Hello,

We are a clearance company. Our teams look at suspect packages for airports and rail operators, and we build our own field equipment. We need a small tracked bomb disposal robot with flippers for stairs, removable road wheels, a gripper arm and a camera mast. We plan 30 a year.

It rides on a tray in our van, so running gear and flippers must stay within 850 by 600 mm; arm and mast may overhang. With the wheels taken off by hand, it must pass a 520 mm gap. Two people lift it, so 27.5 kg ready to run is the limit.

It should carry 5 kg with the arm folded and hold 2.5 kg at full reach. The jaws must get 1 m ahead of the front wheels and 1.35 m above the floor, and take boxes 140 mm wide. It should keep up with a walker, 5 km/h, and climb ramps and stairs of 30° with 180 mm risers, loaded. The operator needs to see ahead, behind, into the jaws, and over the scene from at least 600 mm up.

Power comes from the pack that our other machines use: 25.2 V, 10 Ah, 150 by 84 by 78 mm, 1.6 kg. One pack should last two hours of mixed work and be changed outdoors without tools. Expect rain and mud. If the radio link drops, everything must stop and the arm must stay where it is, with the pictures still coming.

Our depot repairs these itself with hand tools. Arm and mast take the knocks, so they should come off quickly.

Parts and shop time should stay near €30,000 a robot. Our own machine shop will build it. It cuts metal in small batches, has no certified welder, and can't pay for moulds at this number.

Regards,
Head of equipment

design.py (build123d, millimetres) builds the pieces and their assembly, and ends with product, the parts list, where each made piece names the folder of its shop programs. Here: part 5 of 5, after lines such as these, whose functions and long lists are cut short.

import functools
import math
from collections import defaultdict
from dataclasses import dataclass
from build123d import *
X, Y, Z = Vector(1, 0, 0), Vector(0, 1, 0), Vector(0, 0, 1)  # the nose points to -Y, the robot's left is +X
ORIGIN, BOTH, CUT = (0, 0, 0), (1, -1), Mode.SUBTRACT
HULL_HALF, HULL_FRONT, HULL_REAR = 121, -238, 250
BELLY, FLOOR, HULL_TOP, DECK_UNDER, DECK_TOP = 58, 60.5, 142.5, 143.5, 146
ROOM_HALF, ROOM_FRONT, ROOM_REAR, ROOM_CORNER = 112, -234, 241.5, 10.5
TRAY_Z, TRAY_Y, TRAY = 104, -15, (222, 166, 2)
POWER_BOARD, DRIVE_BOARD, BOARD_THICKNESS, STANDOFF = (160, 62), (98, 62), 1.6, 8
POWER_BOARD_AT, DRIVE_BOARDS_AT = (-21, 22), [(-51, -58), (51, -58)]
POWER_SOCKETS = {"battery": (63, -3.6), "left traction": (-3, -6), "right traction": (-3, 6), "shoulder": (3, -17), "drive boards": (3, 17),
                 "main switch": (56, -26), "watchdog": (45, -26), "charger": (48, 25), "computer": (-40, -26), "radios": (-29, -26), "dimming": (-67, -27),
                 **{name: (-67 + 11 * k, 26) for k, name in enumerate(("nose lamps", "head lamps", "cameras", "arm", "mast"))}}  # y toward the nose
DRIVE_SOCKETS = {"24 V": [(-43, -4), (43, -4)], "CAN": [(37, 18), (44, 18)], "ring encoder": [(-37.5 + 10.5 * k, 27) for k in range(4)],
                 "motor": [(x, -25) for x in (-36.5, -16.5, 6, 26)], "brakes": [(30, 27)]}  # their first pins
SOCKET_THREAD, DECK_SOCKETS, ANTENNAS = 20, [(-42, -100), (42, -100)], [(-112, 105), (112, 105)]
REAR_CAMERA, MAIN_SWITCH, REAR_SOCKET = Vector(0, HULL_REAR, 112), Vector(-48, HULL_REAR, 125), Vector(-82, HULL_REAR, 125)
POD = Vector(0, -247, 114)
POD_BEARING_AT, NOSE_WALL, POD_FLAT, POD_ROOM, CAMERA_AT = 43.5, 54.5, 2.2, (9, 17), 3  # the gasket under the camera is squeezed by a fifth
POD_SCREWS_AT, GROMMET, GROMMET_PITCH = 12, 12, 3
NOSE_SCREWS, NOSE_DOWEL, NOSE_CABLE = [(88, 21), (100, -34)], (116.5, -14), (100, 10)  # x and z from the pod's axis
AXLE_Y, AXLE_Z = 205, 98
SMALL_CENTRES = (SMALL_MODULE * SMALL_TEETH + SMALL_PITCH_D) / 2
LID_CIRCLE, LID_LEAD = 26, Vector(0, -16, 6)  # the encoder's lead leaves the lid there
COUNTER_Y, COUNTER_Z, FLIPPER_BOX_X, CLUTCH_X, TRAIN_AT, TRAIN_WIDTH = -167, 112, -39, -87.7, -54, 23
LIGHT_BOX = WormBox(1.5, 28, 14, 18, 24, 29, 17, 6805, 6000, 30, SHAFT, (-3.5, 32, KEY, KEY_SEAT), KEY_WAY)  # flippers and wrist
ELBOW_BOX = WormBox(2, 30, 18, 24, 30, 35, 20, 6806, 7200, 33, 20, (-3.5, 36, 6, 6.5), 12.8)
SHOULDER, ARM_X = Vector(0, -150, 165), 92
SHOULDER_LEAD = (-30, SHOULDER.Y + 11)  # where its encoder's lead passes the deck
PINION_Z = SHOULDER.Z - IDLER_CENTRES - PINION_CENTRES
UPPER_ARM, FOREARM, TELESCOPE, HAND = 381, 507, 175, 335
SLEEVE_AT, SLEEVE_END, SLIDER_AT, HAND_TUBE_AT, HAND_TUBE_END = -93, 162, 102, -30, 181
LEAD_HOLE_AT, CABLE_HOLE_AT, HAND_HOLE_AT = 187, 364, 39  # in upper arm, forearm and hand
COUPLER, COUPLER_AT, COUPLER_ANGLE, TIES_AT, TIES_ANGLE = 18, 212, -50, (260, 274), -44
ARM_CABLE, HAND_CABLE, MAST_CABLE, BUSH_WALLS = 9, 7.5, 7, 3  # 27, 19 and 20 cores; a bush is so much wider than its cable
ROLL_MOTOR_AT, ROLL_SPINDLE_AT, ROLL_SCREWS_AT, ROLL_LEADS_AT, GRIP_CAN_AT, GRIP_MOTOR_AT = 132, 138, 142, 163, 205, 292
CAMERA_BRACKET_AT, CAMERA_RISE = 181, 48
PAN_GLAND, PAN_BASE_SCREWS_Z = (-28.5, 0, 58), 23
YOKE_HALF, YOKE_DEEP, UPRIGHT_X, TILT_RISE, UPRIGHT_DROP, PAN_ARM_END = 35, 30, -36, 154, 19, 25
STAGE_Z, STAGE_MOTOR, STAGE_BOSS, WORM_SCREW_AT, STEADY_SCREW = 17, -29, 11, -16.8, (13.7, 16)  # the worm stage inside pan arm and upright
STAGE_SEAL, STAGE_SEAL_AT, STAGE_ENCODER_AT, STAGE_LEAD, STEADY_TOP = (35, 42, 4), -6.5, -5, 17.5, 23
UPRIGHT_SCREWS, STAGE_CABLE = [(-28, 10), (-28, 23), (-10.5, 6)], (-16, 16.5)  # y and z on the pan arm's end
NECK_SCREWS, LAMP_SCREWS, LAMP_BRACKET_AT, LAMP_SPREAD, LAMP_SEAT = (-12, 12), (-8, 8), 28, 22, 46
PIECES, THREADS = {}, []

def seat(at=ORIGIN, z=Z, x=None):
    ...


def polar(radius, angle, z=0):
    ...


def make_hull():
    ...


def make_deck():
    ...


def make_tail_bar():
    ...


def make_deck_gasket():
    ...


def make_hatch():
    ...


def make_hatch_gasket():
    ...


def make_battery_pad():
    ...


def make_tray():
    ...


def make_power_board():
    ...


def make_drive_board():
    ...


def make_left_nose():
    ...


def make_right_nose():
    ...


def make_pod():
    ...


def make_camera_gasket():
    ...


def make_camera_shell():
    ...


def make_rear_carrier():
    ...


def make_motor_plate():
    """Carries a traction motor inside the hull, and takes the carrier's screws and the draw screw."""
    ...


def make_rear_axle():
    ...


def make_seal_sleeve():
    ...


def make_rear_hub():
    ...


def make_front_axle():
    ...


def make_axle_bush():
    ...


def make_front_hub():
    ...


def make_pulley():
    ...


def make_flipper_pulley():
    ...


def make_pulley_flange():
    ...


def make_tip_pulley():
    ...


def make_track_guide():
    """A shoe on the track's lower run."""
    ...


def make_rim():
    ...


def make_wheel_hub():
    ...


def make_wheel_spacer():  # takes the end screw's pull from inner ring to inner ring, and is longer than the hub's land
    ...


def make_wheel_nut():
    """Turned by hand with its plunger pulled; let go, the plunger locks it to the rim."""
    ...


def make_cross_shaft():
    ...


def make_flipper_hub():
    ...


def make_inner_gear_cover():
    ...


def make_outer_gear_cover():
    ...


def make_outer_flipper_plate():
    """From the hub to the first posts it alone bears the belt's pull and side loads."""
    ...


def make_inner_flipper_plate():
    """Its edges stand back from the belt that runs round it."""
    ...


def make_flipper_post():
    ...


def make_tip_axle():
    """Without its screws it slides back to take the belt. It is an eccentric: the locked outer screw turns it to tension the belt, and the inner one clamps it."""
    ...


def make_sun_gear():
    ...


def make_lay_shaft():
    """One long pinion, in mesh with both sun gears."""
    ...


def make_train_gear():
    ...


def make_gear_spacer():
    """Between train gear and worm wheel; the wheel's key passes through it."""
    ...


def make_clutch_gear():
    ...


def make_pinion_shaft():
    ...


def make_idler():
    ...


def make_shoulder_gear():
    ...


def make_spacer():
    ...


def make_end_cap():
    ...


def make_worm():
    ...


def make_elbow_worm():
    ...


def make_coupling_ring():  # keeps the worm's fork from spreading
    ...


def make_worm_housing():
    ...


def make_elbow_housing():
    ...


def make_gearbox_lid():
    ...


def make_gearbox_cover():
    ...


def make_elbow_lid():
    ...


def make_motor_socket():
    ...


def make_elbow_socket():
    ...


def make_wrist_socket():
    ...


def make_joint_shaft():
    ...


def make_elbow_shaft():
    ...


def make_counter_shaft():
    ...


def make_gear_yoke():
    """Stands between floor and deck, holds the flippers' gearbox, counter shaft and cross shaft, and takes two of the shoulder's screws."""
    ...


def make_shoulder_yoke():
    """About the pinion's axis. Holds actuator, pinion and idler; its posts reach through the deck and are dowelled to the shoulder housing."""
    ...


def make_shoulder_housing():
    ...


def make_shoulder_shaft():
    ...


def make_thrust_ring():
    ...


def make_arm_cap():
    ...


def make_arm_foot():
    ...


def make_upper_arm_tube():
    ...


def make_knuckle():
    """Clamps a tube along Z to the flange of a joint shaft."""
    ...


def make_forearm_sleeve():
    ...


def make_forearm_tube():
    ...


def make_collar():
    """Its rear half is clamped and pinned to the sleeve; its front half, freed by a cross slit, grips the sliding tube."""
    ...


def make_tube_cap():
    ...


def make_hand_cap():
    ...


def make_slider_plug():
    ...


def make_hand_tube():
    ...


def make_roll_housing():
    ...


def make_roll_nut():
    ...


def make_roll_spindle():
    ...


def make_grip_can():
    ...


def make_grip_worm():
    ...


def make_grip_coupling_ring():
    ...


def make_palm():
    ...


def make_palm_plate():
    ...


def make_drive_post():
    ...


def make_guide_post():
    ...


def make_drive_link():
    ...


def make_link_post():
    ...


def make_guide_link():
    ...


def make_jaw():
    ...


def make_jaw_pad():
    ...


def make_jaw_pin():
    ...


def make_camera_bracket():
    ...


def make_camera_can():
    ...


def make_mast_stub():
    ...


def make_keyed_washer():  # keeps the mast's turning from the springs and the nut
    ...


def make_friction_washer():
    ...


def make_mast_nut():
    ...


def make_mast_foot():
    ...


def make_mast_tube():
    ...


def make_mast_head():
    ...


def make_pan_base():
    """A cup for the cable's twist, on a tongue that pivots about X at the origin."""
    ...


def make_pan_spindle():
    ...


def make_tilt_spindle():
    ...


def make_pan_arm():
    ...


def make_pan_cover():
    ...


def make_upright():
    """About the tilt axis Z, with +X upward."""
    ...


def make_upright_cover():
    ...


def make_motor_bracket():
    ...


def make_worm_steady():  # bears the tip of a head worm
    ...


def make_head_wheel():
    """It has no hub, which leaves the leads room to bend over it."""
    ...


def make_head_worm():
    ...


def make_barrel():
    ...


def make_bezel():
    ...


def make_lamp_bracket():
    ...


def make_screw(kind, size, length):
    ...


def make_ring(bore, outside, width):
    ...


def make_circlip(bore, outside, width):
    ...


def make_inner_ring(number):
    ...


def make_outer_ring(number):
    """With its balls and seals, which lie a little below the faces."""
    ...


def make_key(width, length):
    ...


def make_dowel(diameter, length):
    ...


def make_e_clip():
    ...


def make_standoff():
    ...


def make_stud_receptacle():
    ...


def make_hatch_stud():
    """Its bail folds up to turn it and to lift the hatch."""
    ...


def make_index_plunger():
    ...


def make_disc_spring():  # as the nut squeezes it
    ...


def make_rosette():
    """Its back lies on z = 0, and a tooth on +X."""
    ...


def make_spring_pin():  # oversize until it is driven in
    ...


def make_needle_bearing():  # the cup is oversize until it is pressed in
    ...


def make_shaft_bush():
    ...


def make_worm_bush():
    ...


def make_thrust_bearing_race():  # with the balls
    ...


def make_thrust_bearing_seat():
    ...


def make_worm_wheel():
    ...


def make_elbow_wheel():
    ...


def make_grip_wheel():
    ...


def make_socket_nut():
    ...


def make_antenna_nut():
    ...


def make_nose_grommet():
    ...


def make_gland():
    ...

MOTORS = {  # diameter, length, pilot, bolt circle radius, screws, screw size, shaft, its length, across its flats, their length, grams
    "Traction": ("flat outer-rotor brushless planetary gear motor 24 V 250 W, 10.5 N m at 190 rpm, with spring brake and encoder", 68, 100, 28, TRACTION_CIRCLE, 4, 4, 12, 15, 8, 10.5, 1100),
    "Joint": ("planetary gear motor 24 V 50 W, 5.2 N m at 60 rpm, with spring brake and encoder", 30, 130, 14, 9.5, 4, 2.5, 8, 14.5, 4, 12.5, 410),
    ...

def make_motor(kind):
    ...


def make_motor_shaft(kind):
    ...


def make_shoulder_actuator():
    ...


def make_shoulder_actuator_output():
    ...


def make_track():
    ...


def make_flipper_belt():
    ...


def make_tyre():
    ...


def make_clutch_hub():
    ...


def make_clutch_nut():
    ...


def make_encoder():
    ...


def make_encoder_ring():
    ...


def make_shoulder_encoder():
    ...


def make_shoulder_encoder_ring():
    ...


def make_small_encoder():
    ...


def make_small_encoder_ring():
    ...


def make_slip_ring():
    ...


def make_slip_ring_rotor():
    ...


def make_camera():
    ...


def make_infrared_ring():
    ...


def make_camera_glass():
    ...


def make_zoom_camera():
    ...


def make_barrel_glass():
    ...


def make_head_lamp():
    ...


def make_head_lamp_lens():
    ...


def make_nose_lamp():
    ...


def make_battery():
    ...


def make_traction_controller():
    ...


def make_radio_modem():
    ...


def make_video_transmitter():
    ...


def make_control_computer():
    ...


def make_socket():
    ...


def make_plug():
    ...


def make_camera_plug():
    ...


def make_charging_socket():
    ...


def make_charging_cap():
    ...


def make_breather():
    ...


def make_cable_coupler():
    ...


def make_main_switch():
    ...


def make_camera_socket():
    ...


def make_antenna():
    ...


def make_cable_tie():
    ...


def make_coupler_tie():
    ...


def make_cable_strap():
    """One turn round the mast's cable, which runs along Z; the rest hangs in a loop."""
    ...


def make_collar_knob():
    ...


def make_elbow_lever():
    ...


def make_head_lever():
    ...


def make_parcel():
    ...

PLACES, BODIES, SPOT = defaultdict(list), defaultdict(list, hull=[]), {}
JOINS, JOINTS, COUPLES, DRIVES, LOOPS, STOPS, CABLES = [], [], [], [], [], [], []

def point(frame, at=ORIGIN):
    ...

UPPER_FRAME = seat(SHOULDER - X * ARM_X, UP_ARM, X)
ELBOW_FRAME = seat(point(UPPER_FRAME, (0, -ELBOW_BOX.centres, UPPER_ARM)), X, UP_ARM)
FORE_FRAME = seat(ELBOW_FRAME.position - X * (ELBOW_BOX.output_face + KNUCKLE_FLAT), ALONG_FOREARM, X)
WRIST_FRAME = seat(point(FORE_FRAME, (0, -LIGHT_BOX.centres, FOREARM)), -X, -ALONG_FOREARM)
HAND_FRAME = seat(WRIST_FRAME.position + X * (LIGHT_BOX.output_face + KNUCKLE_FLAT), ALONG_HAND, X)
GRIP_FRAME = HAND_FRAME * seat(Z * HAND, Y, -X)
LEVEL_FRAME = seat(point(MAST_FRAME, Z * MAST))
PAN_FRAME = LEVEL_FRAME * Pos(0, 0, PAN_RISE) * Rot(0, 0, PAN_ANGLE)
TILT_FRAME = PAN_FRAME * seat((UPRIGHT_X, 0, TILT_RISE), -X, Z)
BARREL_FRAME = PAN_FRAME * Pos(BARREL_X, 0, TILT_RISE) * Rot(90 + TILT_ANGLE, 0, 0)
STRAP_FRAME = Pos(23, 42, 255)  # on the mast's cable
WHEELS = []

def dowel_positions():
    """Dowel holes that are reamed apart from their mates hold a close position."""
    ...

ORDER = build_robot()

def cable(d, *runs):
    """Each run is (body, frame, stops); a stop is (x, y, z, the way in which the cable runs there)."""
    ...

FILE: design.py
def lay_hull_cables():
    def inside(d, *stops):
        cable(d, ("hull", Location(), stops))

    def plug(board, socket, way):
        return board[0] + socket[0], board[1] - socket[1], TRAY_Z + STANDOFF + 6, way

    def power(name):
        return plug(POWER_BOARD_AT, POWER_SOCKETS[name], Z)

    def driver(board, name, number, way=Z):
        return plug(DRIVE_BOARDS_AT[board - 1], DRIVE_SOCKETS[name][number - 1], way)

    def slot(x):
        return x, -16, TRAY_Z + 6, -Z

    def deck(number, lane):
        return *(Vector(*DECK_SOCKETS[number - 1], 138) + polar(6, 30 * lane)), Z

    def forward(side, lane):
        """Over the flippers' gears to a nose housing."""
        x, z = side * NOSE_CABLE[0] + GROMMET_PITCH * lane, POD.Z + NOSE_CABLE[1]
        across = [(-58, -205, 133 + 3 * lane, X), (80, -205, 131 + 3 * lane, X)] * (side > 0)
        return [(-87 + 6 * side + 3 * lane, y, 137, -Y) for y in (-118, -184)] + across + [(x, ROOM_FRONT + 3, z, -Y), (x, HULL_FRONT, z, -Y)]

    inside(7, (59, 25.6, 118, X), (72, 25.6, 118, X), (96, 50, 121, Y), (72, 74, 122.5, -X), (64, 74, 122.5, -X))  # the battery's plug lies flat under the hatch
    inside(3, power("main switch"), (14, 56, 136, -X), (-66, 56, 138, -X), (-81, 74, 132, Y), (-81, 164, 134, Y), (-60, 205, 138, X + Y), (*(MAIN_SWITCH - Y * 12), Y - Z))
    inside(4, power("charger"), (8, 2, 135, -X), (-94, 12, 138, Y - X), (-99, 60, 138, Y), (-99, 190, 136, Y), (-82, 226, 129, Y - Z * 0.4), (REAR_SOCKET.X, ROOM_REAR, REAR_SOCKET.Z, Y))
    for pole in (0, 5):  # single cores to the traction controllers
        (x, left, *_), (_, right, *_) = power("left traction"), power("right traction")
        inside(3.4, (x + pole, left, 130, Z), (x + pole + 10, left - 8, 142, X - Y), (pole - 12, -2, 140, -Y), slot(pole - 14), (10, -16, 84 - pole, X), (48, -16, 82 - pole, X), (71 + pole, -3, 88, X + Y))
        inside(3.4, (x + pole, right, 130, Z), (x - 12, right - 2 - pole, 142, -X), (pole - 62, -4 - pole, 140, -X - Y), slot(pole - 72), (pole - 78, -3, 88, Y))
    inside(5, power("drive boards"), (0, -10, 134, X - Y), (72, -56, 131, X), driver(2, "24 V", 2, -Z))
    inside(5, driver(2, "24 V", 1), (0, -40, 138, -X), driver(1, "24 V", 2, -Z))
    inside(5, power("shoulder"), (6, 36, 139, X), (60, 0, 136, X - Y), (104, -60, 132, -Y), (104, -92, 122, -Y - Z), (99, SHOULDER.Y + 44, PINION_Z + 5, -Y - Z))
    inside(3, power("computer"), (-54, 30, 131, -Y), (-34, -4, 128, -Y), slot(-32), (-12, -14, 92, X), (4, -27, 88, -Y))
    inside(2, power("watchdog"), (8, 44, 134, -X), (-36, 30, 133, -Y), (-38, -6, 130, -Y), slot(-44), (-34, -11, 101, X), (-16, -16, 88, X), (-2, -27, 88, -Y))
    inside(2, power("dimming"), (-84, 34, 130, -Y), (-61, -6, 128, -Y), slot(-50), (-36, -9, 99, X), (-16, -14, 85, X), (-4, -27, 85, -Y))
    for end in ([(-34, -3, 94, Y)], [(-20, -11, 96, X), (14, -3, 92, Y)]):  # modem and transmitter
        inside(3, power("radios"), (-48, 34, 128, -Y), (-49.5, -4, 128, -Y), slot(-38), *end)
    inside(3, power("cameras"), (-52, -14, 132, X), (2, -15, 126, X), slot(16), (22, -3, 92, Y))
    inside(3, (12, -27, 88, Y), (-18, -3, 94, Y))  # computer to modem and transmitter
    inside(3, (36, -27, 88, Y), (36, -3, 92, Y))
    inside(2, driver(1, "CAN", 2), (36, -72, 130, X), driver(2, "CAN", 1, -Z))  # the bus
    inside(2, driver(2, "CAN", 2), (70, -34, 132, Y - X), slot(44), (44, -27, 88, -Y))
    inside(2, (20, -27, 88, Y), (-10, -6, 68, -X), (-70, -8, 70, -X), (-86, -3, 88, Y))
    inside(2, (-90, -3, 88, -Y), (-60, -12, 66, X), (50, -12, 68, X), (84, -3, 88, Y))
    inside(2, (88, -3, 88, -Y), (99, -80, 94, -Y), (99, SHOULDER.Y + 44, PINION_Z - 4, -Y))

    for board, supply, motors, rings in ((1, "arm", (1, 2, 3, 4), (1, 2, 3)), (2, "mast", (2, 3), (2, 3))):  # the two deck sockets
        x = DECK_SOCKETS[board - 1][0]
        for number in motors:
            inside(3, driver(board, "motor", number), (x + 4 * number - 10, -78, 130, -Y), deck(board, number))
        for number in rings:
            inside(2, driver(board, "ring encoder", number), deck(board, 4 + number))
        inside(2, power(supply), (x - 12, -24, 138, -Y), (x - 12, -80, 130, -Y), deck(board, 8))  # 12 V
        inside(2, (24 + 4 * board, -3, 92, -Y), (2 * board, -20, 74, -Y), (x / 3, -92, 78, -Y), (x / 2, -104, 104, Z), deck(board, 9))  # video
    inside(2, driver(1, "brakes", 1), deck(1, 0))
    inside(2, power("head lamps"), (-60, -22, 134, X - Y), (26, -80, 130, X - Y), deck(2, 11))
    inside(2, (40, -89, 88, -Y), (45, -103, 104, Z), deck(2, 10))  # zoom commands

    for side in BOTH:
        inside(8, (side * 82, 59, 88, Y), (side * 92, 110, 90, Y), (side * 90, 179, AXLE_Z, Y))  # traction motors
        inside(2.5, (side * 28, 59, 92, Y), (side * 50, 71, 96, X * side), (side * 90, 76, 104, X * side + Y * 0.5), (side * ANTENNAS[1][0], ANTENNAS[1][1], 138, Z))  # antennas
        inside(2, power("nose lamps"), (-84, -24, 130, -Y), (-80, -70, 132, -Y), *forward(side, 1), (side * 103, -247, 108, -Z), (side * 85, -258, 94, -Y), (side * 85, -266, 94, -Y))
    inside(3, driver(2, "motor", 1), (12, -24, 132, Y), slot(9), (-12, -6, 76, -X), (-28, -4, 78, -X), (FLIPPER_BOX_X, -16, 82, -Y))  # flippers
    inside(2, driver(2, "ring encoder", 1), (-10, -93, 126, -X), (-100, -106, 128, -Y - X), (-110.5, -180, 128, -Y), (-110.5, -AXLE_Y, AXLE_Z + 15, -Z))
    inside(2, driver(1, "ring encoder", 4), (-56, -112, 130, X - Y), (*SHOULDER_LEAD, DECK_UNDER, Z), (-40, SHOULDER.Y + 12.5, 160, -X), (-57, SHOULDER.Y + 11, 160, -X))  # shoulder
    first_pin, *at_socket = driver(2, "motor", 4)
    for lane, pins in ((-1, 9), (0, 3)):  # the pod's motor and that motor's encoder, each from its own pins
        inside(2, (first_pin + pins, *at_socket), (60, -93 + 3 * lane, 121, -X), (-60, -94 + 3 * lane, 121, -X), *forward(1, lane), (104 + 3 * lane, -245, 120, -Z),
               (NOSE_WALL + MOTORS["Pod"][2], POD.Y, POD.Z - 2 - 4 * lane, -X))
    inside(2, driver(2, "ring encoder", 4), (20, -96, 126, -X), (-66, -96, 126, -X), *forward(-1, 0), (-80, POD.Y, POD.Z + 11, X), (-NOSE_WALL - 5, POD.Y, POD.Z + 11, X))
    inside(3, (36, 59, 92, Y), (60, 70, 80, X), (84, 100, 78, Y), (84, 150, 126, Y + Z), (79, 190, 135, Y), (60, 210, 137, -X), (26, 212, 137, -X), (3, 224, 128, Y - X * 0.4 - Z), (0, 237, 112, Y),
           (0, HULL_REAR + 5, 112, Y))  # rear camera
    cable(2, ("hull", Location(), [(18, -3, 92, -Y), (2, -18, 108, Z), (-60, -44, 140, -X - Y), *forward(-1, -1), (-84, POD.Y, POD.Z, X), (-60, POD.Y, POD.Z, X)]),
          ("pod", seat(POD), [(-26, 0, 0, X), (-17, 1, 0, X), (-6, 5, 0, X), (0, -2, 0, -Y), (0, -8, 0, -Y)]))  # front camera


def lay_arm_cables():
    coupler = [(*polar(17.5 + COUPLER / 2, COUPLER_ANGLE, COUPLER_AT - side * 22), Z) for side in BOTH]
    ties = [(*polar(17.5 + ARM_CABLE / 2, TIES_ANGLE, station), Z) for station in TIES_AT]
    cable(ARM_CABLE, ("hull", Location(), [(*DECK_SOCKETS[0], DECK_TOP + 25, Z), (-42, -68, 203, Y), (-44, -20, 183, Y), (-48, 11, 214, Z), (-52, -22, 244, -Y)]),  # slack for the shoulder
          ("upper arm", UPPER_FRAME, [(28, -22, 150, Z - X * 0.3 - Y * 0.2), coupler[0]]))
    cable(ARM_CABLE, ("upper arm", UPPER_FRAME, [coupler[1], *ties, (21, -17, 298, Z + X * 0.4), (44, 22, 356, Z + Y * 0.6 + X * 0.2), (54, 60, 448, Z + Y * 0.5)]),
          ("forearm", FORE_FRAME, [(48, 30, SLEEVE_AT - 90, -X - Y * 0.5), (0, 0, SLEEVE_AT - 8, Z), (0, 0, SLEEVE_AT + 8, Z)]),  # the loop behind the elbow takes up the telescope's stroke
          ("slider", FORE_FRAME, [(0, 0, 250, Z), (0, -8.3, CABLE_HOLE_AT - 44, Z)]))
    cable(HAND_CABLE, ("slider", FORE_FRAME, [(0, -8.3, CABLE_HOLE_AT - 44, Z), (0, -9, CABLE_HOLE_AT - 23, Z), (0, 14, CABLE_HOLE_AT, Y), (36, 52, 372, X + Z * 0.2), (96, 24, 450, Z)]),
          ("hand", HAND_FRAME, [(28, 52, 18, Z - X), (0, 17, HAND_HOLE_AT, -Y), (0, -6, ROLL_MOTOR_AT - MOTORS["Roll"][2], Z)]))  # slack for the hand bent down
    cable(3, ("upper arm", UPPER_FRAME, [(*ties[0][:3], X - Z), (29, 0, LEAD_HOLE_AT + 10, -Z), (19, 0, LEAD_HOLE_AT, -X), (12, 0, LEAD_HOLE_AT, -X),
                                         (0, 0, UPPER_ARM - ELBOW_BOX.motor_face - MOTORS["Joint"][2], Z)]))  # elbow and wrist motors
    cable(3, ("slider", FORE_FRAME, [(2, -5, CABLE_HOLE_AT - 44, Z), (8, -5, CABLE_HOLE_AT - 14, Z), (2, -1, FOREARM - LIGHT_BOX.motor_face - MOTORS["Wrist"][2], Z)]))
    for body, frame, box, start in (("upper arm", ELBOW_FRAME, ELBOW_BOX, [(-92, -42, 22, X), (-14, -20, 36, X)]),  # their encoders
                                    ("slider", WRIST_FRAME, LIGHT_BOX, [(95, -64, -14, Z - X), (50, -42, 24, -X), (14, -20, 34, -X)])):
        cable(2, (body, frame, start + [(0, LID_LEAD.Y, box.hub_end + z, -Z) for z in (12, 6)]))
    cable(1.8, ("hand", HAND_FRAME, [(0, -3, HAND_HOLE_AT + 13, X), (15, -1, 64, Z), (15, -1, ROLL_LEADS_AT - 6, Z), (10, -1, ROLL_LEADS_AT, -X)]))  # flat leads to slip ring, encoder and camera socket
    cable(1.4, ("hand", HAND_FRAME, [(0, -3, HAND_HOLE_AT + 12, X), (15, 1, 64, Z), (15, 1, HAND_TUBE_END - 2, Z), (24.5, 0, CAMERA_BRACKET_AT + 7, X)]))
    cable(1.4, ("gripper", HAND_FRAME, [(0, 8, ROLL_LEADS_AT, -Y), (0, 0, ROLL_LEADS_AT + 6, Z), (0, 0, GRIP_MOTOR_AT - MOTORS["Grip"][2], Z)]))  # on to the jaws' motor
    cable(5, ("hand", HAND_FRAME, [(60, 0, CAMERA_BRACKET_AT + 7, X), (78, 2, 170, -Z), (40, 30, 138, -X + Y * 0.6), (0, CAMERA_RISE, 170, Z),
                                   (0, CAMERA_RISE, CAMERA_BRACKET_AT + 73, Z)]))  # from its plug to the gripper camera


def lay_mast_cables():
    cable(MAST_CABLE, ("hull", Location(), [(*DECK_SOCKETS[1], DECK_TOP + 25, Z), (40, -70, 200, Y), (28, -10, 185, Y)]), ("hull", STRAP_FRAME, [(0, 0, 0, Z)]),
          ("pan base", LEVEL_FRAME, [(-74, 2, -135, Z - X * 0.3), (-138, 0, -5, Z), (-70, 0, PAN_GLAND[2] + 1, X), (-38, 0, PAN_GLAND[2], X), (-16, 0, PAN_GLAND[2], X)]))

    def through_pan(lane, layer):
        """The cable's four leads twist together in the cup and the spindle, and bend over the wheel to the upright."""
        (y, z), a, b = STAGE_CABLE, 1.1 * lane, 1.1 * layer
        return (("pan base", LEVEL_FRAME, [(-16, a, PAN_GLAND[2] - b, X)]),
                ("head", PAN_FRAME, [(0.7 * (a + b), 0.7 * (b - a), height, Z) for height in (-11, 21.5)] + [(a - 4.5, -a - 5, 27.4 + b, -X - Y),
                                     (-17, y - a, 21 + b, -X - Z), (-26, y - a, z + b, -X), (-40, y - a, z + b, -X)]))

    for lane in BOTH:  # zoom camera and head lamps
        cable(2, *through_pan(lane, 1), ("head", PAN_FRAME, [(-56, -18 - lane, 40, Z), (-60, -8 - lane, TILT_RISE - 40, Z), (-68, -lane, TILT_RISE - 8, Z), (-60, -lane, TILT_RISE, X)]),
              ("barrel", BARREL_FRAME, [(-60, 0, lane, X), (-36, 0, lane, X)] + ([(-24, 0, lane, X)] if lane > 0 else [(-28, 10, -8, Y), (-16, 29, -20, X), (0, 32, -20, X + Y)])))
    cable(2, *through_pan(-1, -1), ("head", PAN_FRAME, [(-64, SMALL_CENTRES - 10.5, STAGE_Z, Y)]))  # pan and tilt motors
    cable(2, *through_pan(1, -1), ("head", PAN_FRAME, [(-59, -15, 40, Z), (UPRIGHT_X - STAGE_Z, SMALL_CENTRES - 10.5, TILT_RISE - 64, Y)]))
    for frame, start in ((PAN_FRAME, (-17, -18, 21, X)), (TILT_FRAME, (-90, -12, 20, X))):  # their encoders
        cable(1.4, ("head", frame, [start, (6, -21, 24, X), (19, -5, 24, Y), (19, 0, 18, -Z), (STAGE_LEAD, 0, 4, -Z), (STAGE_LEAD, 0, 0.5, -Z), (13, 0, -3.8, -X)]))
    for side in BOTH:  # head lamps
        cable(2, ("barrel", BARREL_FRAME, [(side, 32, -20, Y), (side * 1.2, 42, -20, Y), (side * LAMP_SPREAD, LAMP_SEAT + 12, LAMP_BRACKET_AT - 30, Z)]))


lay_hull_cables()
lay_arm_cables()
lay_mast_cables()

if __name__ == "__main__":
    assembly = Compound(children=[
        *[place * make_hull() for place in PLACES["Hull"]],  # Hull
        *[place * make_pod() for place in PLACES["Pod"]],  # Pod
        *[place * make_camera_gasket() for place in PLACES["Camera gasket"]],  # Camera gasket
        *[place * make_camera_shell() for place in PLACES["Camera shell"]],  # Camera shell
        *[place * make_ring(2, 7, 5) for place in PLACES["Cable bush 2x7x5"]],  # Cable bush 2x7x5
        *[place * make_camera() for place in PLACES["Camera"]],  # Camera
        *[place * make_infrared_ring() for place in PLACES["Infrared ring"]],  # Infrared ring
        *[place * make_camera_glass() for place in PLACES["Camera glass"]],  # Camera glass
        *[place * make_ring(3, 6, 1) for place in PLACES["Sealing washer 3x6x1"]],  # Sealing washer 3x6x1
        *[place * make_screw("Cap", 3, 20) for place in PLACES["Cap screw M3x20"]],  # Cap screw M3x20
        *[place * make_left_nose() for place in PLACES["Left nose"]],  # Left nose
        *[place * make_motor("Pod") for place in PLACES["Pod motor"]],  # Pod motor
        *[place * make_motor_shaft("Pod") for place in PLACES["Pod motor shaft"]],  # Pod motor shaft
        *[place * make_screw("Cap", 2, 6) for place in PLACES["Cap screw M2x6"]],  # Cap screw M2x6
        *[place * make_inner_ring(6801) for place in PLACES["Bearing 6801 inner"]],  # Bearing 6801 inner
        *[place * make_outer_ring(6801) for place in PLACES["Bearing 6801 outer"]],  # Bearing 6801 outer
        *[place * make_ring(15, 21, 3) for place in PLACES["Seal 15x21x3"]],  # Seal 15x21x3
        *[place * make_nose_lamp() for place in PLACES["Nose lamp"]],  # Nose lamp
        *[place * make_screw("Button", 3, 8) for place in PLACES["Button screw M3x8"]],  # Button screw M3x8
        *[place * make_nose_grommet() for place in PLACES["Nose grommet"]],  # Nose grommet
        *[place * make_dowel(4, 10) for place in PLACES["Dowel 4x10"]],  # Dowel 4x10
        *[place * make_right_nose() for place in PLACES["Right nose"]],  # Right nose
        *[place * make_small_encoder() for place in PLACES["Small encoder"]],  # Small encoder
        *[place * make_small_encoder_ring() for place in PLACES["Small encoder ring"]],  # Small encoder ring
        *[place * make_screw("Cap", 4, 12) for place in PLACES["Cap screw M4x12"]],  # Cap screw M4x12
        *[place * make_ring(3.4, 7, 10) for place in PLACES["Cable bush 3.4x7x10"]],  # Cable bush 3.4x7x10
        *[place * make_screw("Cap", 3, 12) for place in PLACES["Cap screw M3x12"]],  # Cap screw M3x12
        *[place * make_main_switch() for place in PLACES["Main switch"]],  # Main switch
        *[place * make_charging_socket() for place in PLACES["Charging socket"]],  # Charging socket
        *[place * make_charging_cap() for place in PLACES["Charging cap"]],  # Charging cap
        *[place * make_breather() for place in PLACES["Breather"]],  # Breather
        *[place * make_clutch_hub() for place in PLACES["Clutch hub"]],  # Clutch hub
        *[place * make_clutch_gear() for place in PLACES["Clutch gear"]],  # Clutch gear
        *[place * make_clutch_nut() for place in PLACES["Clutch nut"]],  # Clutch nut
        *[place * make_cross_shaft() for place in PLACES["Cross shaft"]],  # Cross shaft
        *[place * make_key(5, 22) for place in PLACES["Key 5x22"]],  # Key 5x22
        *[place * make_gear_yoke() for place in PLACES["Gear yoke"]],  # Gear yoke
        *[place * make_worm_housing() for place in PLACES["Worm housing"]],  # Worm housing
        *[place * make_inner_ring(6000) for place in PLACES["Bearing 6000 inner"]],  # Bearing 6000 inner
        *[place * make_outer_ring(6000) for place in PLACES["Bearing 6000 outer"]],  # Bearing 6000 outer
        *[place * make_inner_ring(6805) for place in PLACES["Bearing 6805 inner"]],  # Bearing 6805 inner
        *[place * make_outer_ring(6805) for place in PLACES["Bearing 6805 outer"]],  # Bearing 6805 outer
        *[place * make_worm_wheel() for place in PLACES["Worm wheel"]],  # Worm wheel
        *[place * make_ring(25, 32, 4) for place in PLACES["Seal 25x32x4"]],  # Seal 25x32x4
        *[place * make_worm() for place in PLACES["Worm"]],  # Worm
        *[place * make_coupling_ring() for place in PLACES["Coupling ring"]],  # Coupling ring
        *[place * make_ring(20, 26, 0.5) for place in PLACES["Shim 20x26x0.5"]],  # Shim 20x26x0.5
        *[place * make_gearbox_cover() for place in PLACES["Gearbox cover"]],  # Gearbox cover
        *[place * make_motor_socket() for place in PLACES["Motor socket"]],  # Motor socket
        *[place * make_motor("Flipper") for place in PLACES["Flipper motor"]],  # Flipper motor
        *[place * make_motor_shaft("Flipper") for place in PLACES["Flipper motor shaft"]],  # Flipper motor shaft
        *[place * make_screw("Cap", 2.5, 8) for place in PLACES["Cap screw M2.5x8"]],  # Cap screw M2.5x8
        *[place * make_dowel(4, 12) for place in PLACES["Dowel 4x12"]],  # Dowel 4x12
        *[place * make_screw("Cap", 3, 16) for place in PLACES["Cap screw M3x16"]],  # Cap screw M3x16
        *[place * make_gear_spacer() for place in PLACES["Gear spacer"]],  # Gear spacer
        *[place * make_train_gear() for place in PLACES["Train gear"]],  # Train gear
        *[place * make_counter_shaft() for place in PLACES["Counter shaft"]],  # Counter shaft
        *[place * make_inner_ring(6902) for place in PLACES["Bearing 6902 inner"]],  # Bearing 6902 inner
        *[place * make_outer_ring(6902) for place in PLACES["Bearing 6902 outer"]],  # Bearing 6902 outer
        *[place * make_spacer() for place in PLACES["Spacer"]],  # Spacer
        *[place * make_key(5, 32) for place in PLACES["Key 5x32"]],  # Key 5x32
        *[place * make_end_cap() for place in PLACES["End cap"]],  # End cap
        *[place * make_screw("Countersunk", 6, 12) for place in PLACES["Countersunk screw M6x12"]],  # Countersunk screw M6x12
        *[place * make_screw("Button", 3, 12) for place in PLACES["Button screw M3x12"]],  # Button screw M3x12
        *[place * make_shaft_bush() for place in PLACES["Shaft bush"]],  # Shaft bush
        *[place * make_encoder() for place in PLACES["Encoder"]],  # Encoder
        *[place * make_encoder_ring() for place in PLACES["Encoder ring"]],  # Encoder ring
        *[place * make_screw("Button", 5, 12) for place in PLACES["Button screw M5x12"]],  # Button screw M5x12
        *[place * make_screw("Set", 4, 10) for place in PLACES["Set screw M4x10"]],  # Set screw M4x10
        *[place * make_shoulder_yoke() for place in PLACES["Shoulder yoke"]],  # Shoulder yoke
        *[place * make_needle_bearing() for place in PLACES["Needle bearing"]],  # Needle bearing
        *[place * make_idler() for place in PLACES["Idler"]],  # Idler
        *[place * make_ring(16, 26, 0.4) for place in PLACES["Shim 16x26x0.4"]],  # Shim 16x26x0.4
        *[place * make_dowel(16, 50) for place in PLACES["Dowel 16x50"]],  # Dowel 16x50
        *[place * make_shoulder_actuator() for place in PLACES["Shoulder actuator"]],  # Shoulder actuator
        *[place * make_shoulder_actuator_output() for place in PLACES["Shoulder actuator output"]],  # Shoulder actuator output
        *[place * make_pinion_shaft() for place in PLACES["Pinion shaft"]],  # Pinion shaft
        *[place * make_screw("Countersunk", 5, 14) for place in PLACES["Countersunk screw M5x14"]],  # Countersunk screw M5x14

        *[place * make_screw("Cap", 4, 20) for place in PLACES["Cap screw M4x20"]],  # Cap screw M4x20
        *[place * make_dowel(6, 12) for place in PLACES["Dowel 6x12"]],  # Dowel 6x12
        *[place * make_motor_plate() for place in PLACES["Motor plate"]],  # Motor plate
        *[place * make_motor("Traction") for place in PLACES["Traction motor"]],  # Traction motor
        *[place * make_motor_shaft("Traction") for place in PLACES["Traction motor shaft"]],  # Traction motor shaft
        *[place * make_screw("Countersunk", 4, 16) for place in PLACES["Countersunk screw M4x16"]],  # Countersunk screw M4x16
        *[place * make_rear_carrier() for place in PLACES["Rear carrier"]],  # Rear carrier
        *[place * make_inner_ring(6804) for place in PLACES["Bearing 6804 inner"]],  # Bearing 6804 inner
        *[place * make_outer_ring(6804) for place in PLACES["Bearing 6804 outer"]],  # Bearing 6804 outer
        *[place * make_inner_ring(6202) for place in PLACES["Bearing 6202 inner"]],  # Bearing 6202 inner
        *[place * make_outer_ring(6202) for place in PLACES["Bearing 6202 outer"]],  # Bearing 6202 outer
        *[place * make_circlip(31, 37, 1.5) for place in PLACES["Circlip 31x37x1.5"]],  # Circlip 31x37x1.5
        *[place * make_ring(20, 35, 7) for place in PLACES["Seal 20x35x7"]],  # Seal 20x35x7
        *[place * make_rear_axle() for place in PLACES["Rear axle"]],  # Rear axle
        *[place * make_seal_sleeve() for place in PLACES["Seal sleeve"]],  # Seal sleeve
        *[place * make_key(5, 20) for place in PLACES["Key 5x20"]],  # Key 5x20
        *[place * make_rear_hub() for place in PLACES["Rear hub"]],  # Rear hub
        *[place * make_dowel(5, 10) for place in PLACES["Dowel 5x10"]],  # Dowel 5x10
        *[place * make_pulley() for place in PLACES["Pulley"]],  # Pulley
        *[place * make_screw("Button", 4, 10) for place in PLACES["Button screw M4x10"]],  # Button screw M4x10
        *[place * make_pulley_flange() for place in PLACES["Pulley flange"]],  # Pulley flange
        *[place * make_tray() for place in PLACES["Tray"]],  # Tray
        *[place * make_standoff() for place in PLACES["Standoff"]],  # Standoff
        *[place * make_traction_controller() for place in PLACES["Traction controller"]],  # Traction controller
        *[place * make_radio_modem() for place in PLACES["Radio modem"]],  # Radio modem
        *[place * make_video_transmitter() for place in PLACES["Video transmitter"]],  # Video transmitter
        *[place * make_control_computer() for place in PLACES["Control computer"]],  # Control computer
        *[place * make_screw("Button", 3, 6) for place in PLACES["Button screw M3x6"]],  # Button screw M3x6
        *[place * make_power_board() for place in PLACES["Power board"]],  # Power board
        *[place * make_drive_board() for place in PLACES["Drive board"]],  # Drive board
        *[place * make_screw("Button", 4, 8) for place in PLACES["Button screw M4x8"]],  # Button screw M4x8
        *[place * make_deck_gasket() for place in PLACES["Deck gasket"]],  # Deck gasket
        *[place * make_deck() for place in PLACES["Deck"]],  # Deck
        *[place * make_ring(5, 8, 3) for place in PLACES["Cable bush 5x8x3"]],  # Cable bush 5x8x3
        *[place * make_stud_receptacle() for place in PLACES["Stud receptacle"]],  # Stud receptacle
        *[place * make_antenna() for place in PLACES["Antenna"]],  # Antenna
        *[place * make_antenna_nut() for place in PLACES["Antenna nut"]],  # Antenna nut
        *[place * make_socket() for place in PLACES["Socket"]],  # Socket
        *[place * make_socket_nut() for place in PLACES["Socket nut"]],  # Socket nut
        *[place * make_screw("Button", 3, 4) for place in PLACES["Button screw M3x4"]],  # Button screw M3x4
        *[place * make_tail_bar() for place in PLACES["Tail bar"]],  # Tail bar
        *[place * make_screw("Button", 4, 16) for place in PLACES["Button screw M4x16"]],  # Button screw M4x16
        *[place * make_battery() for place in PLACES["Battery"]],  # Battery
        *[place * make_hatch_gasket() for place in PLACES["Hatch gasket"]],  # Hatch gasket
        *[place * make_hatch() for place in PLACES["Hatch"]],  # Hatch
        *[place * make_battery_pad() for place in PLACES["Battery pad"]],  # Battery pad
        *[place * make_hatch_stud() for place in PLACES["Hatch stud"]],  # Hatch stud
        *[place * make_plug() for place in PLACES["Plug"]],  # Plug
        *[place * make_shoulder_housing() for place in PLACES["Shoulder housing"]],  # Shoulder housing
        *[place * make_screw("Button", 3, 3) for place in PLACES["Button screw M3x3"]],  # Button screw M3x3
        *[place * make_shoulder_shaft() for place in PLACES["Shoulder shaft"]],  # Shoulder shaft
        *[place * make_shoulder_encoder() for place in PLACES["Shoulder encoder"]],  # Shoulder encoder
        *[place * make_shoulder_encoder_ring() for place in PLACES["Shoulder encoder ring"]],  # Shoulder encoder ring
        *[place * make_shoulder_gear() for place in PLACES["Shoulder gear"]],  # Shoulder gear
        *[place * make_inner_ring(5902) for place in PLACES["Bearing 5902 inner"]],  # Bearing 5902 inner
        *[place * make_outer_ring(5902) for place in PLACES["Bearing 5902 outer"]],  # Bearing 5902 outer
        *[place * make_mast_stub() for place in PLACES["Mast stub"]],  # Mast stub
        *[place * make_dowel(5, 8) for place in PLACES["Dowel 5x8"]],  # Dowel 5x8
        *[place * make_ring(24, 32, 4) for place in PLACES["Seal 24x32x4"]],  # Seal 24x32x4
        *[place * make_thrust_ring() for place in PLACES["Thrust ring"]],  # Thrust ring
        *[place * make_knuckle() for place in PLACES["Knuckle"]],  # Knuckle
        *[place * make_dowel(6, 10) for place in PLACES["Dowel 6x10"]],  # Dowel 6x10
        *[place * make_elbow_shaft() for place in PLACES["Elbow shaft"]],  # Elbow shaft
        *[place * make_screw("Countersunk", 4, 10) for place in PLACES["Countersunk screw M4x10"]],  # Countersunk screw M4x10
        *[place * make_key(6, 36) for place in PLACES["Key 6x36"]],  # Key 6x36
        *[place * make_elbow_housing() for place in PLACES["Elbow housing"]],  # Elbow housing
        *[place * make_inner_ring(7200) for place in PLACES["Bearing 7200 inner"]],  # Bearing 7200 inner
        *[place * make_outer_ring(7200) for place in PLACES["Bearing 7200 outer"]],  # Bearing 7200 outer
        *[place * make_inner_ring(6806) for place in PLACES["Bearing 6806 inner"]],  # Bearing 6806 inner
        *[place * make_outer_ring(6806) for place in PLACES["Bearing 6806 outer"]],  # Bearing 6806 outer
        *[place * make_elbow_wheel() for place in PLACES["Elbow wheel"]],  # Elbow wheel
        *[place * make_ring(30, 37, 4) for place in PLACES["Seal 30x37x4"]],  # Seal 30x37x4
        *[place * make_elbow_worm() for place in PLACES["Elbow worm"]],  # Elbow worm
        *[place * make_ring(25, 30, 0.5) for place in PLACES["Shim 25x30x0.5"]],  # Shim 25x30x0.5
        *[place * make_elbow_lid() for place in PLACES["Elbow lid"]],  # Elbow lid
        *[place * make_ring(20, 26, 4) for place in PLACES["Seal 20x26x4"]],  # Seal 20x26x4
        *[place * make_ring(2, 4, 4) for place in PLACES["Cable bush 2x4x4"]],  # Cable bush 2x4x4
        *[place * make_screw("Countersunk", 3, 8) for place in PLACES["Countersunk screw M3x8"]],  # Countersunk screw M3x8
        *[place * make_screw("Button", 4, 6) for place in PLACES["Button screw M4x6"]],  # Button screw M4x6
        *[place * make_elbow_socket() for place in PLACES["Elbow socket"]],  # Elbow socket
        *[place * make_motor("Joint") for place in PLACES["Joint motor"]],  # Joint motor
        *[place * make_motor_shaft("Joint") for place in PLACES["Joint motor shaft"]],  # Joint motor shaft
        *[place * make_arm_foot() for place in PLACES["Arm foot"]],  # Arm foot
        *[place * make_upper_arm_tube() for place in PLACES["Upper arm tube"]],  # Upper arm tube
        *[place * make_screw("Cap", 5, 16) for place in PLACES["Cap screw M5x16"]],  # Cap screw M5x16
        *[place * make_ring(3, 8, 2) for place in PLACES["Cable bush 3x8x2"]],  # Cable bush 3x8x2
        *[place * make_cable_coupler() for place in PLACES["Cable coupler"]],  # Cable coupler
        *[place * make_coupler_tie() for place in PLACES["Coupler tie"]],  # Coupler tie
        *[place * make_cable_tie() for place in PLACES["Cable tie"]],  # Cable tie
        *[place * make_forearm_sleeve() for place in PLACES["Forearm sleeve"]],  # Forearm sleeve
        *[place * make_elbow_lever() for place in PLACES["Elbow lever"]],  # Elbow lever
        *[place * make_tube_cap() for place in PLACES["Tube cap"]],  # Tube cap
        *[place * make_ring(9, 12, 3) for place in PLACES["Cable bush 9x12x3"]],  # Cable bush 9x12x3
        *[place * make_forearm_tube() for place in PLACES["Forearm tube"]],  # Forearm tube
        *[place * make_slider_plug() for place in PLACES["Slider plug"]],  # Slider plug
        *[place * make_collar() for place in PLACES["Collar"]],  # Collar
        *[place * make_screw("Set", 4, 8) for place in PLACES["Set screw M4x8"]],  # Set screw M4x8
        *[place * make_ring(7.5, 10.5, 4) for place in PLACES["Cable bush 7.5x10.5x4"]],  # Cable bush 7.5x10.5x4
        *[place * make_screw("Set", 4, 5) for place in PLACES["Set screw M4x5"]],  # Set screw M4x5
        *[place * make_collar_knob() for place in PLACES["Collar knob"]],  # Collar knob
        *[place * make_joint_shaft() for place in PLACES["Joint shaft"]],  # Joint shaft
        *[place * make_gearbox_lid() for place in PLACES["Gearbox lid"]],  # Gearbox lid
        *[place * make_screw("Button", 3, 16) for place in PLACES["Button screw M3x16"]],  # Button screw M3x16
        *[place * make_wrist_socket() for place in PLACES["Wrist socket"]],  # Wrist socket
        *[place * make_motor("Wrist") for place in PLACES["Wrist motor"]],  # Wrist motor
        *[place * make_motor_shaft("Wrist") for place in PLACES["Wrist motor shaft"]],  # Wrist motor shaft
        *[place * make_roll_housing() for place in PLACES["Roll housing"]],  # Roll housing
        *[place * make_motor("Roll") for place in PLACES["Roll motor"]],  # Roll motor
        *[place * make_motor_shaft("Roll") for place in PLACES["Roll motor shaft"]],  # Roll motor shaft
        *[place * make_roll_spindle() for place in PLACES["Roll spindle"]],  # Roll spindle
        *[place * make_roll_nut() for place in PLACES["Roll nut"]],  # Roll nut
        *[place * make_ring(16, 24, 3) for place in PLACES["Seal 16x24x3"]],  # Seal 16x24x3
        *[place * make_inner_ring(6001) for place in PLACES["Bearing 6001 inner"]],  # Bearing 6001 inner
        *[place * make_outer_ring(6001) for place in PLACES["Bearing 6001 outer"]],  # Bearing 6001 outer
        *[place * make_circlip(11.5, 16, 1) for place in PLACES["Circlip 11.5x16x1"]],  # Circlip 11.5x16x1
        *[place * make_slip_ring() for place in PLACES["Slip ring"]],  # Slip ring
        *[place * make_slip_ring_rotor() for place in PLACES["Slip ring rotor"]],  # Slip ring rotor
        *[place * make_inner_ring(6901) for place in PLACES["Bearing 6901 inner"]],  # Bearing 6901 inner
        *[place * make_outer_ring(6901) for place in PLACES["Bearing 6901 outer"]],  # Bearing 6901 outer
        *[place * make_camera_bracket() for place in PLACES["Camera bracket"]],  # Camera bracket
        *[place * make_ring(5, 7, 14) for place in PLACES["Cable bush 5x7x14"]],  # Cable bush 5x7x14
        *[place * make_screw("Set", 4, 4) for place in PLACES["Set screw M4x4"]],  # Set screw M4x4
        *[place * make_camera_can() for place in PLACES["Camera can"]],  # Camera can
        *[place * make_screw("Cap", 3, 60) for place in PLACES["Cap screw M3x60"]],  # Cap screw M3x60
        *[place * make_camera_socket() for place in PLACES["Camera socket"]],  # Camera socket
        *[place * make_camera_plug() for place in PLACES["Camera plug"]],  # Camera plug
        *[place * make_hand_tube() for place in PLACES["Hand tube"]],  # Hand tube
        *[place * make_screw("Button", 3, 5) for place in PLACES["Button screw M3x5"]],  # Button screw M3x5
        *[place * make_palm() for place in PLACES["Palm"]],  # Palm
        *[place * make_worm_bush() for place in PLACES["Worm bush"]],  # Worm bush
        *[place * make_thrust_bearing_seat() for place in PLACES["Thrust bearing seat"]],  # Thrust bearing seat
        *[place * make_thrust_bearing_race() for place in PLACES["Thrust bearing race"]],  # Thrust bearing race
        *[place * make_grip_worm() for place in PLACES["Grip worm"]],  # Grip worm
        *[place * make_inner_ring(608) for place in PLACES["Bearing 608 inner"]],  # Bearing 608 inner
        *[place * make_outer_ring(608) for place in PLACES["Bearing 608 outer"]],  # Bearing 608 outer
        *[place * make_grip_coupling_ring() for place in PLACES["Grip coupling ring"]],  # Grip coupling ring
        *[place * make_grip_can() for place in PLACES["Grip can"]],  # Grip can
        *[place * make_motor("Grip") for place in PLACES["Grip motor"]],  # Grip motor
        *[place * make_motor_shaft("Grip") for place in PLACES["Grip motor shaft"]],  # Grip motor shaft
        *[place * make_drive_post() for place in PLACES["Drive post"]],  # Drive post
        *[place * make_key(5, 18) for place in PLACES["Key 5x18"]],  # Key 5x18
        *[place * make_grip_wheel() for place in PLACES["Grip wheel"]],  # Grip wheel
        *[place * make_drive_link() for place in PLACES["Drive link"]],  # Drive link
        *[place * make_link_post() for place in PLACES["Link post"]],  # Link post
        *[place * make_palm_plate() for place in PLACES["Palm plate"]],  # Palm plate
        *[place * make_guide_post() for place in PLACES["Guide post"]],  # Guide post
        *[place * make_guide_link() for place in PLACES["Guide link"]],  # Guide link
        *[place * make_jaw() for place in PLACES["Jaw"]],  # Jaw
        *[place * make_jaw_pad() for place in PLACES["Jaw pad"]],  # Jaw pad
        *[place * make_jaw_pin() for place in PLACES["Jaw pin"]],  # Jaw pin
        *[place * make_e_clip() for place in PLACES["E-clip"]],  # E-clip
        *[place * make_screw("Cap", 6, 16) for place in PLACES["Cap screw M6x16"]],  # Cap screw M6x16
        *[place * make_hand_cap() for place in PLACES["Hand cap"]],  # Hand cap
        *[place * make_arm_cap() for place in PLACES["Arm cap"]],  # Arm cap
        *[place * make_screw("Cap", 6, 20) for place in PLACES["Cap screw M6x20"]],  # Cap screw M6x20
        *[place * make_friction_washer() for place in PLACES["Friction washer"]],  # Friction washer
        *[place * make_mast_foot() for place in PLACES["Mast foot"]],  # Mast foot
        *[place * make_mast_tube() for place in PLACES["Mast tube"]],  # Mast tube
        *[place * make_mast_head() for place in PLACES["Mast head"]],  # Mast head
        *[place * make_spring_pin() for place in PLACES["Spring pin 3x8"]],  # Spring pin 3x8
        *[place * make_rosette() for place in PLACES["Rosette"]],  # Rosette
        *[place * make_barrel() for place in PLACES["Barrel"]],  # Barrel
        *[place * make_ring(5.4, 7, 4) for place in PLACES["Cable bush 5.4x7x4"]],  # Cable bush 5.4x7x4
        *[place * make_tilt_spindle() for place in PLACES["Tilt spindle"]],  # Tilt spindle
        *[place * make_zoom_camera() for place in PLACES["Zoom camera"]],  # Zoom camera
        *[place * make_screw("Countersunk", 3, 10) for place in PLACES["Countersunk screw M3x10"]],  # Countersunk screw M3x10
        *[place * make_bezel() for place in PLACES["Bezel"]],  # Bezel
        *[place * make_barrel_glass() for place in PLACES["Barrel glass"]],  # Barrel glass
        *[place * make_lamp_bracket() for place in PLACES["Lamp bracket"]],  # Lamp bracket
        *[place * make_head_lamp() for place in PLACES["Head lamp"]],  # Head lamp
        *[place * make_head_lamp_lens() for place in PLACES["Head lamp lens"]],  # Head lamp lens
        *[place * make_pan_base() for place in PLACES["Pan base"]],  # Pan base
        *[place * make_gland() for place in PLACES["Gland"]],  # Gland
        *[place * make_pan_spindle() for place in PLACES["Pan spindle"]],  # Pan spindle
        *[place * make_pan_arm() for place in PLACES["Pan arm"]],  # Pan arm
        *[place * make_ring(6, 8, 13) for place in PLACES["Cable bush 6x8x13"]],  # Cable bush 6x8x13
        *[place * make_ring(1.4, 4, 3) for place in PLACES["Cable bush 1.4x4x3"]],  # Cable bush 1.4x4x3
        *[place * make_ring(35, 42, 4) for place in PLACES["Seal 35x42x4"]],  # Seal 35x42x4
        *[place * make_ring(12, 15, 1) for place in PLACES["Shim 12x15x1"]],  # Shim 12x15x1
        *[place * make_head_wheel() for place in PLACES["Head wheel"]],  # Head wheel
        *[place * make_motor_bracket() for place in PLACES["Motor bracket"]],  # Motor bracket
        *[place * make_motor("Head") for place in PLACES["Head motor"]],  # Head motor
        *[place * make_motor_shaft("Head") for place in PLACES["Head motor shaft"]],  # Head motor shaft
        *[place * make_head_worm() for place in PLACES["Head worm"]],  # Head worm
        *[place * make_screw("Set", 3, 4) for place in PLACES["Set screw M3x4"]],  # Set screw M3x4
        *[place * make_worm_steady() for place in PLACES["Worm steady"]],  # Worm steady
        *[place * make_dowel(3, 10) for place in PLACES["Dowel 3x10"]],  # Dowel 3x10
        *[place * make_screw("Cap", 3, 25) for place in PLACES["Cap screw M3x25"]],  # Cap screw M3x25
        *[place * make_pan_cover() for place in PLACES["Pan cover"]],  # Pan cover
        *[place * make_upright() for place in PLACES["Upright"]],  # Upright
        *[place * make_screw("Cap", 4, 10) for place in PLACES["Cap screw M4x10"]],  # Cap screw M4x10
        *[place * make_upright_cover() for place in PLACES["Upright cover"]],  # Upright cover
        *[place * make_screw("Countersunk", 3, 16) for place in PLACES["Countersunk screw M3x16"]],  # Countersunk screw M3x16
        *[place * make_head_lever() for place in PLACES["Head lever"]],  # Head lever
        *[place * make_keyed_washer() for place in PLACES["Keyed washer"]],  # Keyed washer
        *[place * make_disc_spring() for place in PLACES["Disc spring"]],  # Disc spring
        *[place * make_mast_nut() for place in PLACES["Mast nut"]],  # Mast nut
        *[place * make_front_axle() for place in PLACES["Front axle"]],  # Front axle
        *[place * make_axle_bush() for place in PLACES["Axle bush"]],  # Axle bush
        *[place * make_front_hub() for place in PLACES["Front hub"]],  # Front hub
        *[place * make_inner_ring(6905) for place in PLACES["Bearing 6905 inner"]],  # Bearing 6905 inner
        *[place * make_outer_ring(6905) for place in PLACES["Bearing 6905 outer"]],  # Bearing 6905 outer
        *[place * make_flipper_pulley() for place in PLACES["Flipper pulley"]],  # Flipper pulley
        *[place * make_inner_gear_cover() for place in PLACES["Inner gear cover"]],  # Inner gear cover
        *[place * make_ring(55, 63, 5) for place in PLACES["Seal 55x63x5"]],  # Seal 55x63x5
        *[place * make_inner_ring(6800) for place in PLACES["Bearing 6800 inner"]],  # Bearing 6800 inner
        *[place * make_outer_ring(6800) for place in PLACES["Bearing 6800 outer"]],  # Bearing 6800 outer
        *[place * make_sun_gear() for place in PLACES["Sun gear"]],  # Sun gear
        *[place * make_circlip(23.9, 30, 1.2) for place in PLACES["Circlip 23.9x30x1.2"]],  # Circlip 23.9x30x1.2
        *[place * make_track() for place in PLACES["Track"]],  # Track
        *[place * make_track_guide() for place in PLACES["Track guide"]],  # Track guide
        *[place * make_screw("Button", 5, 16) for place in PLACES["Button screw M5x16"]],  # Button screw M5x16
        *[place * make_ring(4, 9, 1) for place in PLACES["Sealing washer 4x9x1"]],  # Sealing washer 4x9x1
        *[place * make_screw("Cap", 4, 30) for place in PLACES["Cap screw M4x30"]],  # Cap screw M4x30
        *[place * make_lay_shaft() for place in PLACES["Lay shaft"]],  # Lay shaft
        *[place * make_flipper_hub() for place in PLACES["Flipper hub"]],  # Flipper hub
        *[place * make_outer_flipper_plate() for place in PLACES["Outer flipper plate"]],  # Outer flipper plate
        *[place * make_screw("Countersunk", 4, 8) for place in PLACES["Countersunk screw M4x8"]],  # Countersunk screw M4x8
        *[place * make_dowel(4, 14) for place in PLACES["Dowel 4x14"]],  # Dowel 4x14
        *[place * make_flipper_post() for place in PLACES["Flipper post"]],  # Flipper post
        *[place * make_screw("Countersunk", 4, 12) for place in PLACES["Countersunk screw M4x12"]],  # Countersunk screw M4x12
        *[place * make_inner_flipper_plate() for place in PLACES["Inner flipper plate"]],  # Inner flipper plate
        *[place * make_tip_pulley() for place in PLACES["Tip pulley"]],  # Tip pulley
        *[place * make_tip_axle() for place in PLACES["Tip axle"]],  # Tip axle
        *[place * make_flipper_belt() for place in PLACES["Flipper belt"]],  # Flipper belt
        *[place * make_wheel_hub() for place in PLACES["Wheel hub"]],  # Wheel hub
        *[place * make_wheel_spacer() for place in PLACES["Wheel spacer"]],  # Wheel spacer
        *[place * make_outer_gear_cover() for place in PLACES["Outer gear cover"]],  # Outer gear cover
        *[place * make_screw("Countersunk", 3, 25) for place in PLACES["Countersunk screw M3x25"]],  # Countersunk screw M3x25
        *[place * make_rim() for place in PLACES["Rim"]],  # Rim
        *[place * make_tyre() for place in PLACES["Tyre"]],  # Tyre
        *[place * make_wheel_nut() for place in PLACES["Wheel nut"]],  # Wheel nut
        *[place * make_index_plunger() for place in PLACES["Index plunger"]],  # Index plunger
        *[place * make_cable_strap() for place in PLACES["Cable strap"]],  # Cable strap
        *[place * make_parcel() for place in PLACES["Parcel"]],  # Parcel
    ])

    product = {
        "name": "Tracked bomb disposal robot",
        "yearly": 30,
        "pieces": PIECES,
        "bodies": BODIES,
        "joins": JOINS,
        "joints": JOINTS,
        "stops": STOPS,
        "loops": LOOPS,
        "couples": COUPLES,
        "drives": DRIVES,
        "tools": [{"on": "Palm-1", "at": list(point(GRIP_FRAME, Y * 130)), "payload_kg": 2.5}],  # at full reach, with the flippers down; 5 with the arm folded
        "rolls": {"along": [0, -1, 0], "wheels": WHEELS},
        "cables": CABLES,
        "order": ORDER,
        "tolerances": {**dowel_positions(), "together": [["Flipper hub", "Outer flipper plate"]]},
        "show": [
            {"move": {"roll": 300, "pan": 40, "front camera": 30}, "seconds": 1.5},
            {"move": {"elbow": -30, "wrist": -20, "wrist roll": 90, "tilt": 25, "flippers": -60}, "seconds": 1.5},
            {"move": {"shoulder": 80, "elbow": -33, "wrist": 57.5, "wrist roll": 0, "tilt": -20, "pan": 10, "flippers": 36}, "seconds": 2},
            {"move": {"jaws": 35}, "seconds": 1},
        ],
        "spec": {"grams": 27500, "volts": 25.2, "run_hours": 2, "loads": [{"on": "Palm-1", "newtons": 49, "way": [0, 0, -1]}]},
    }
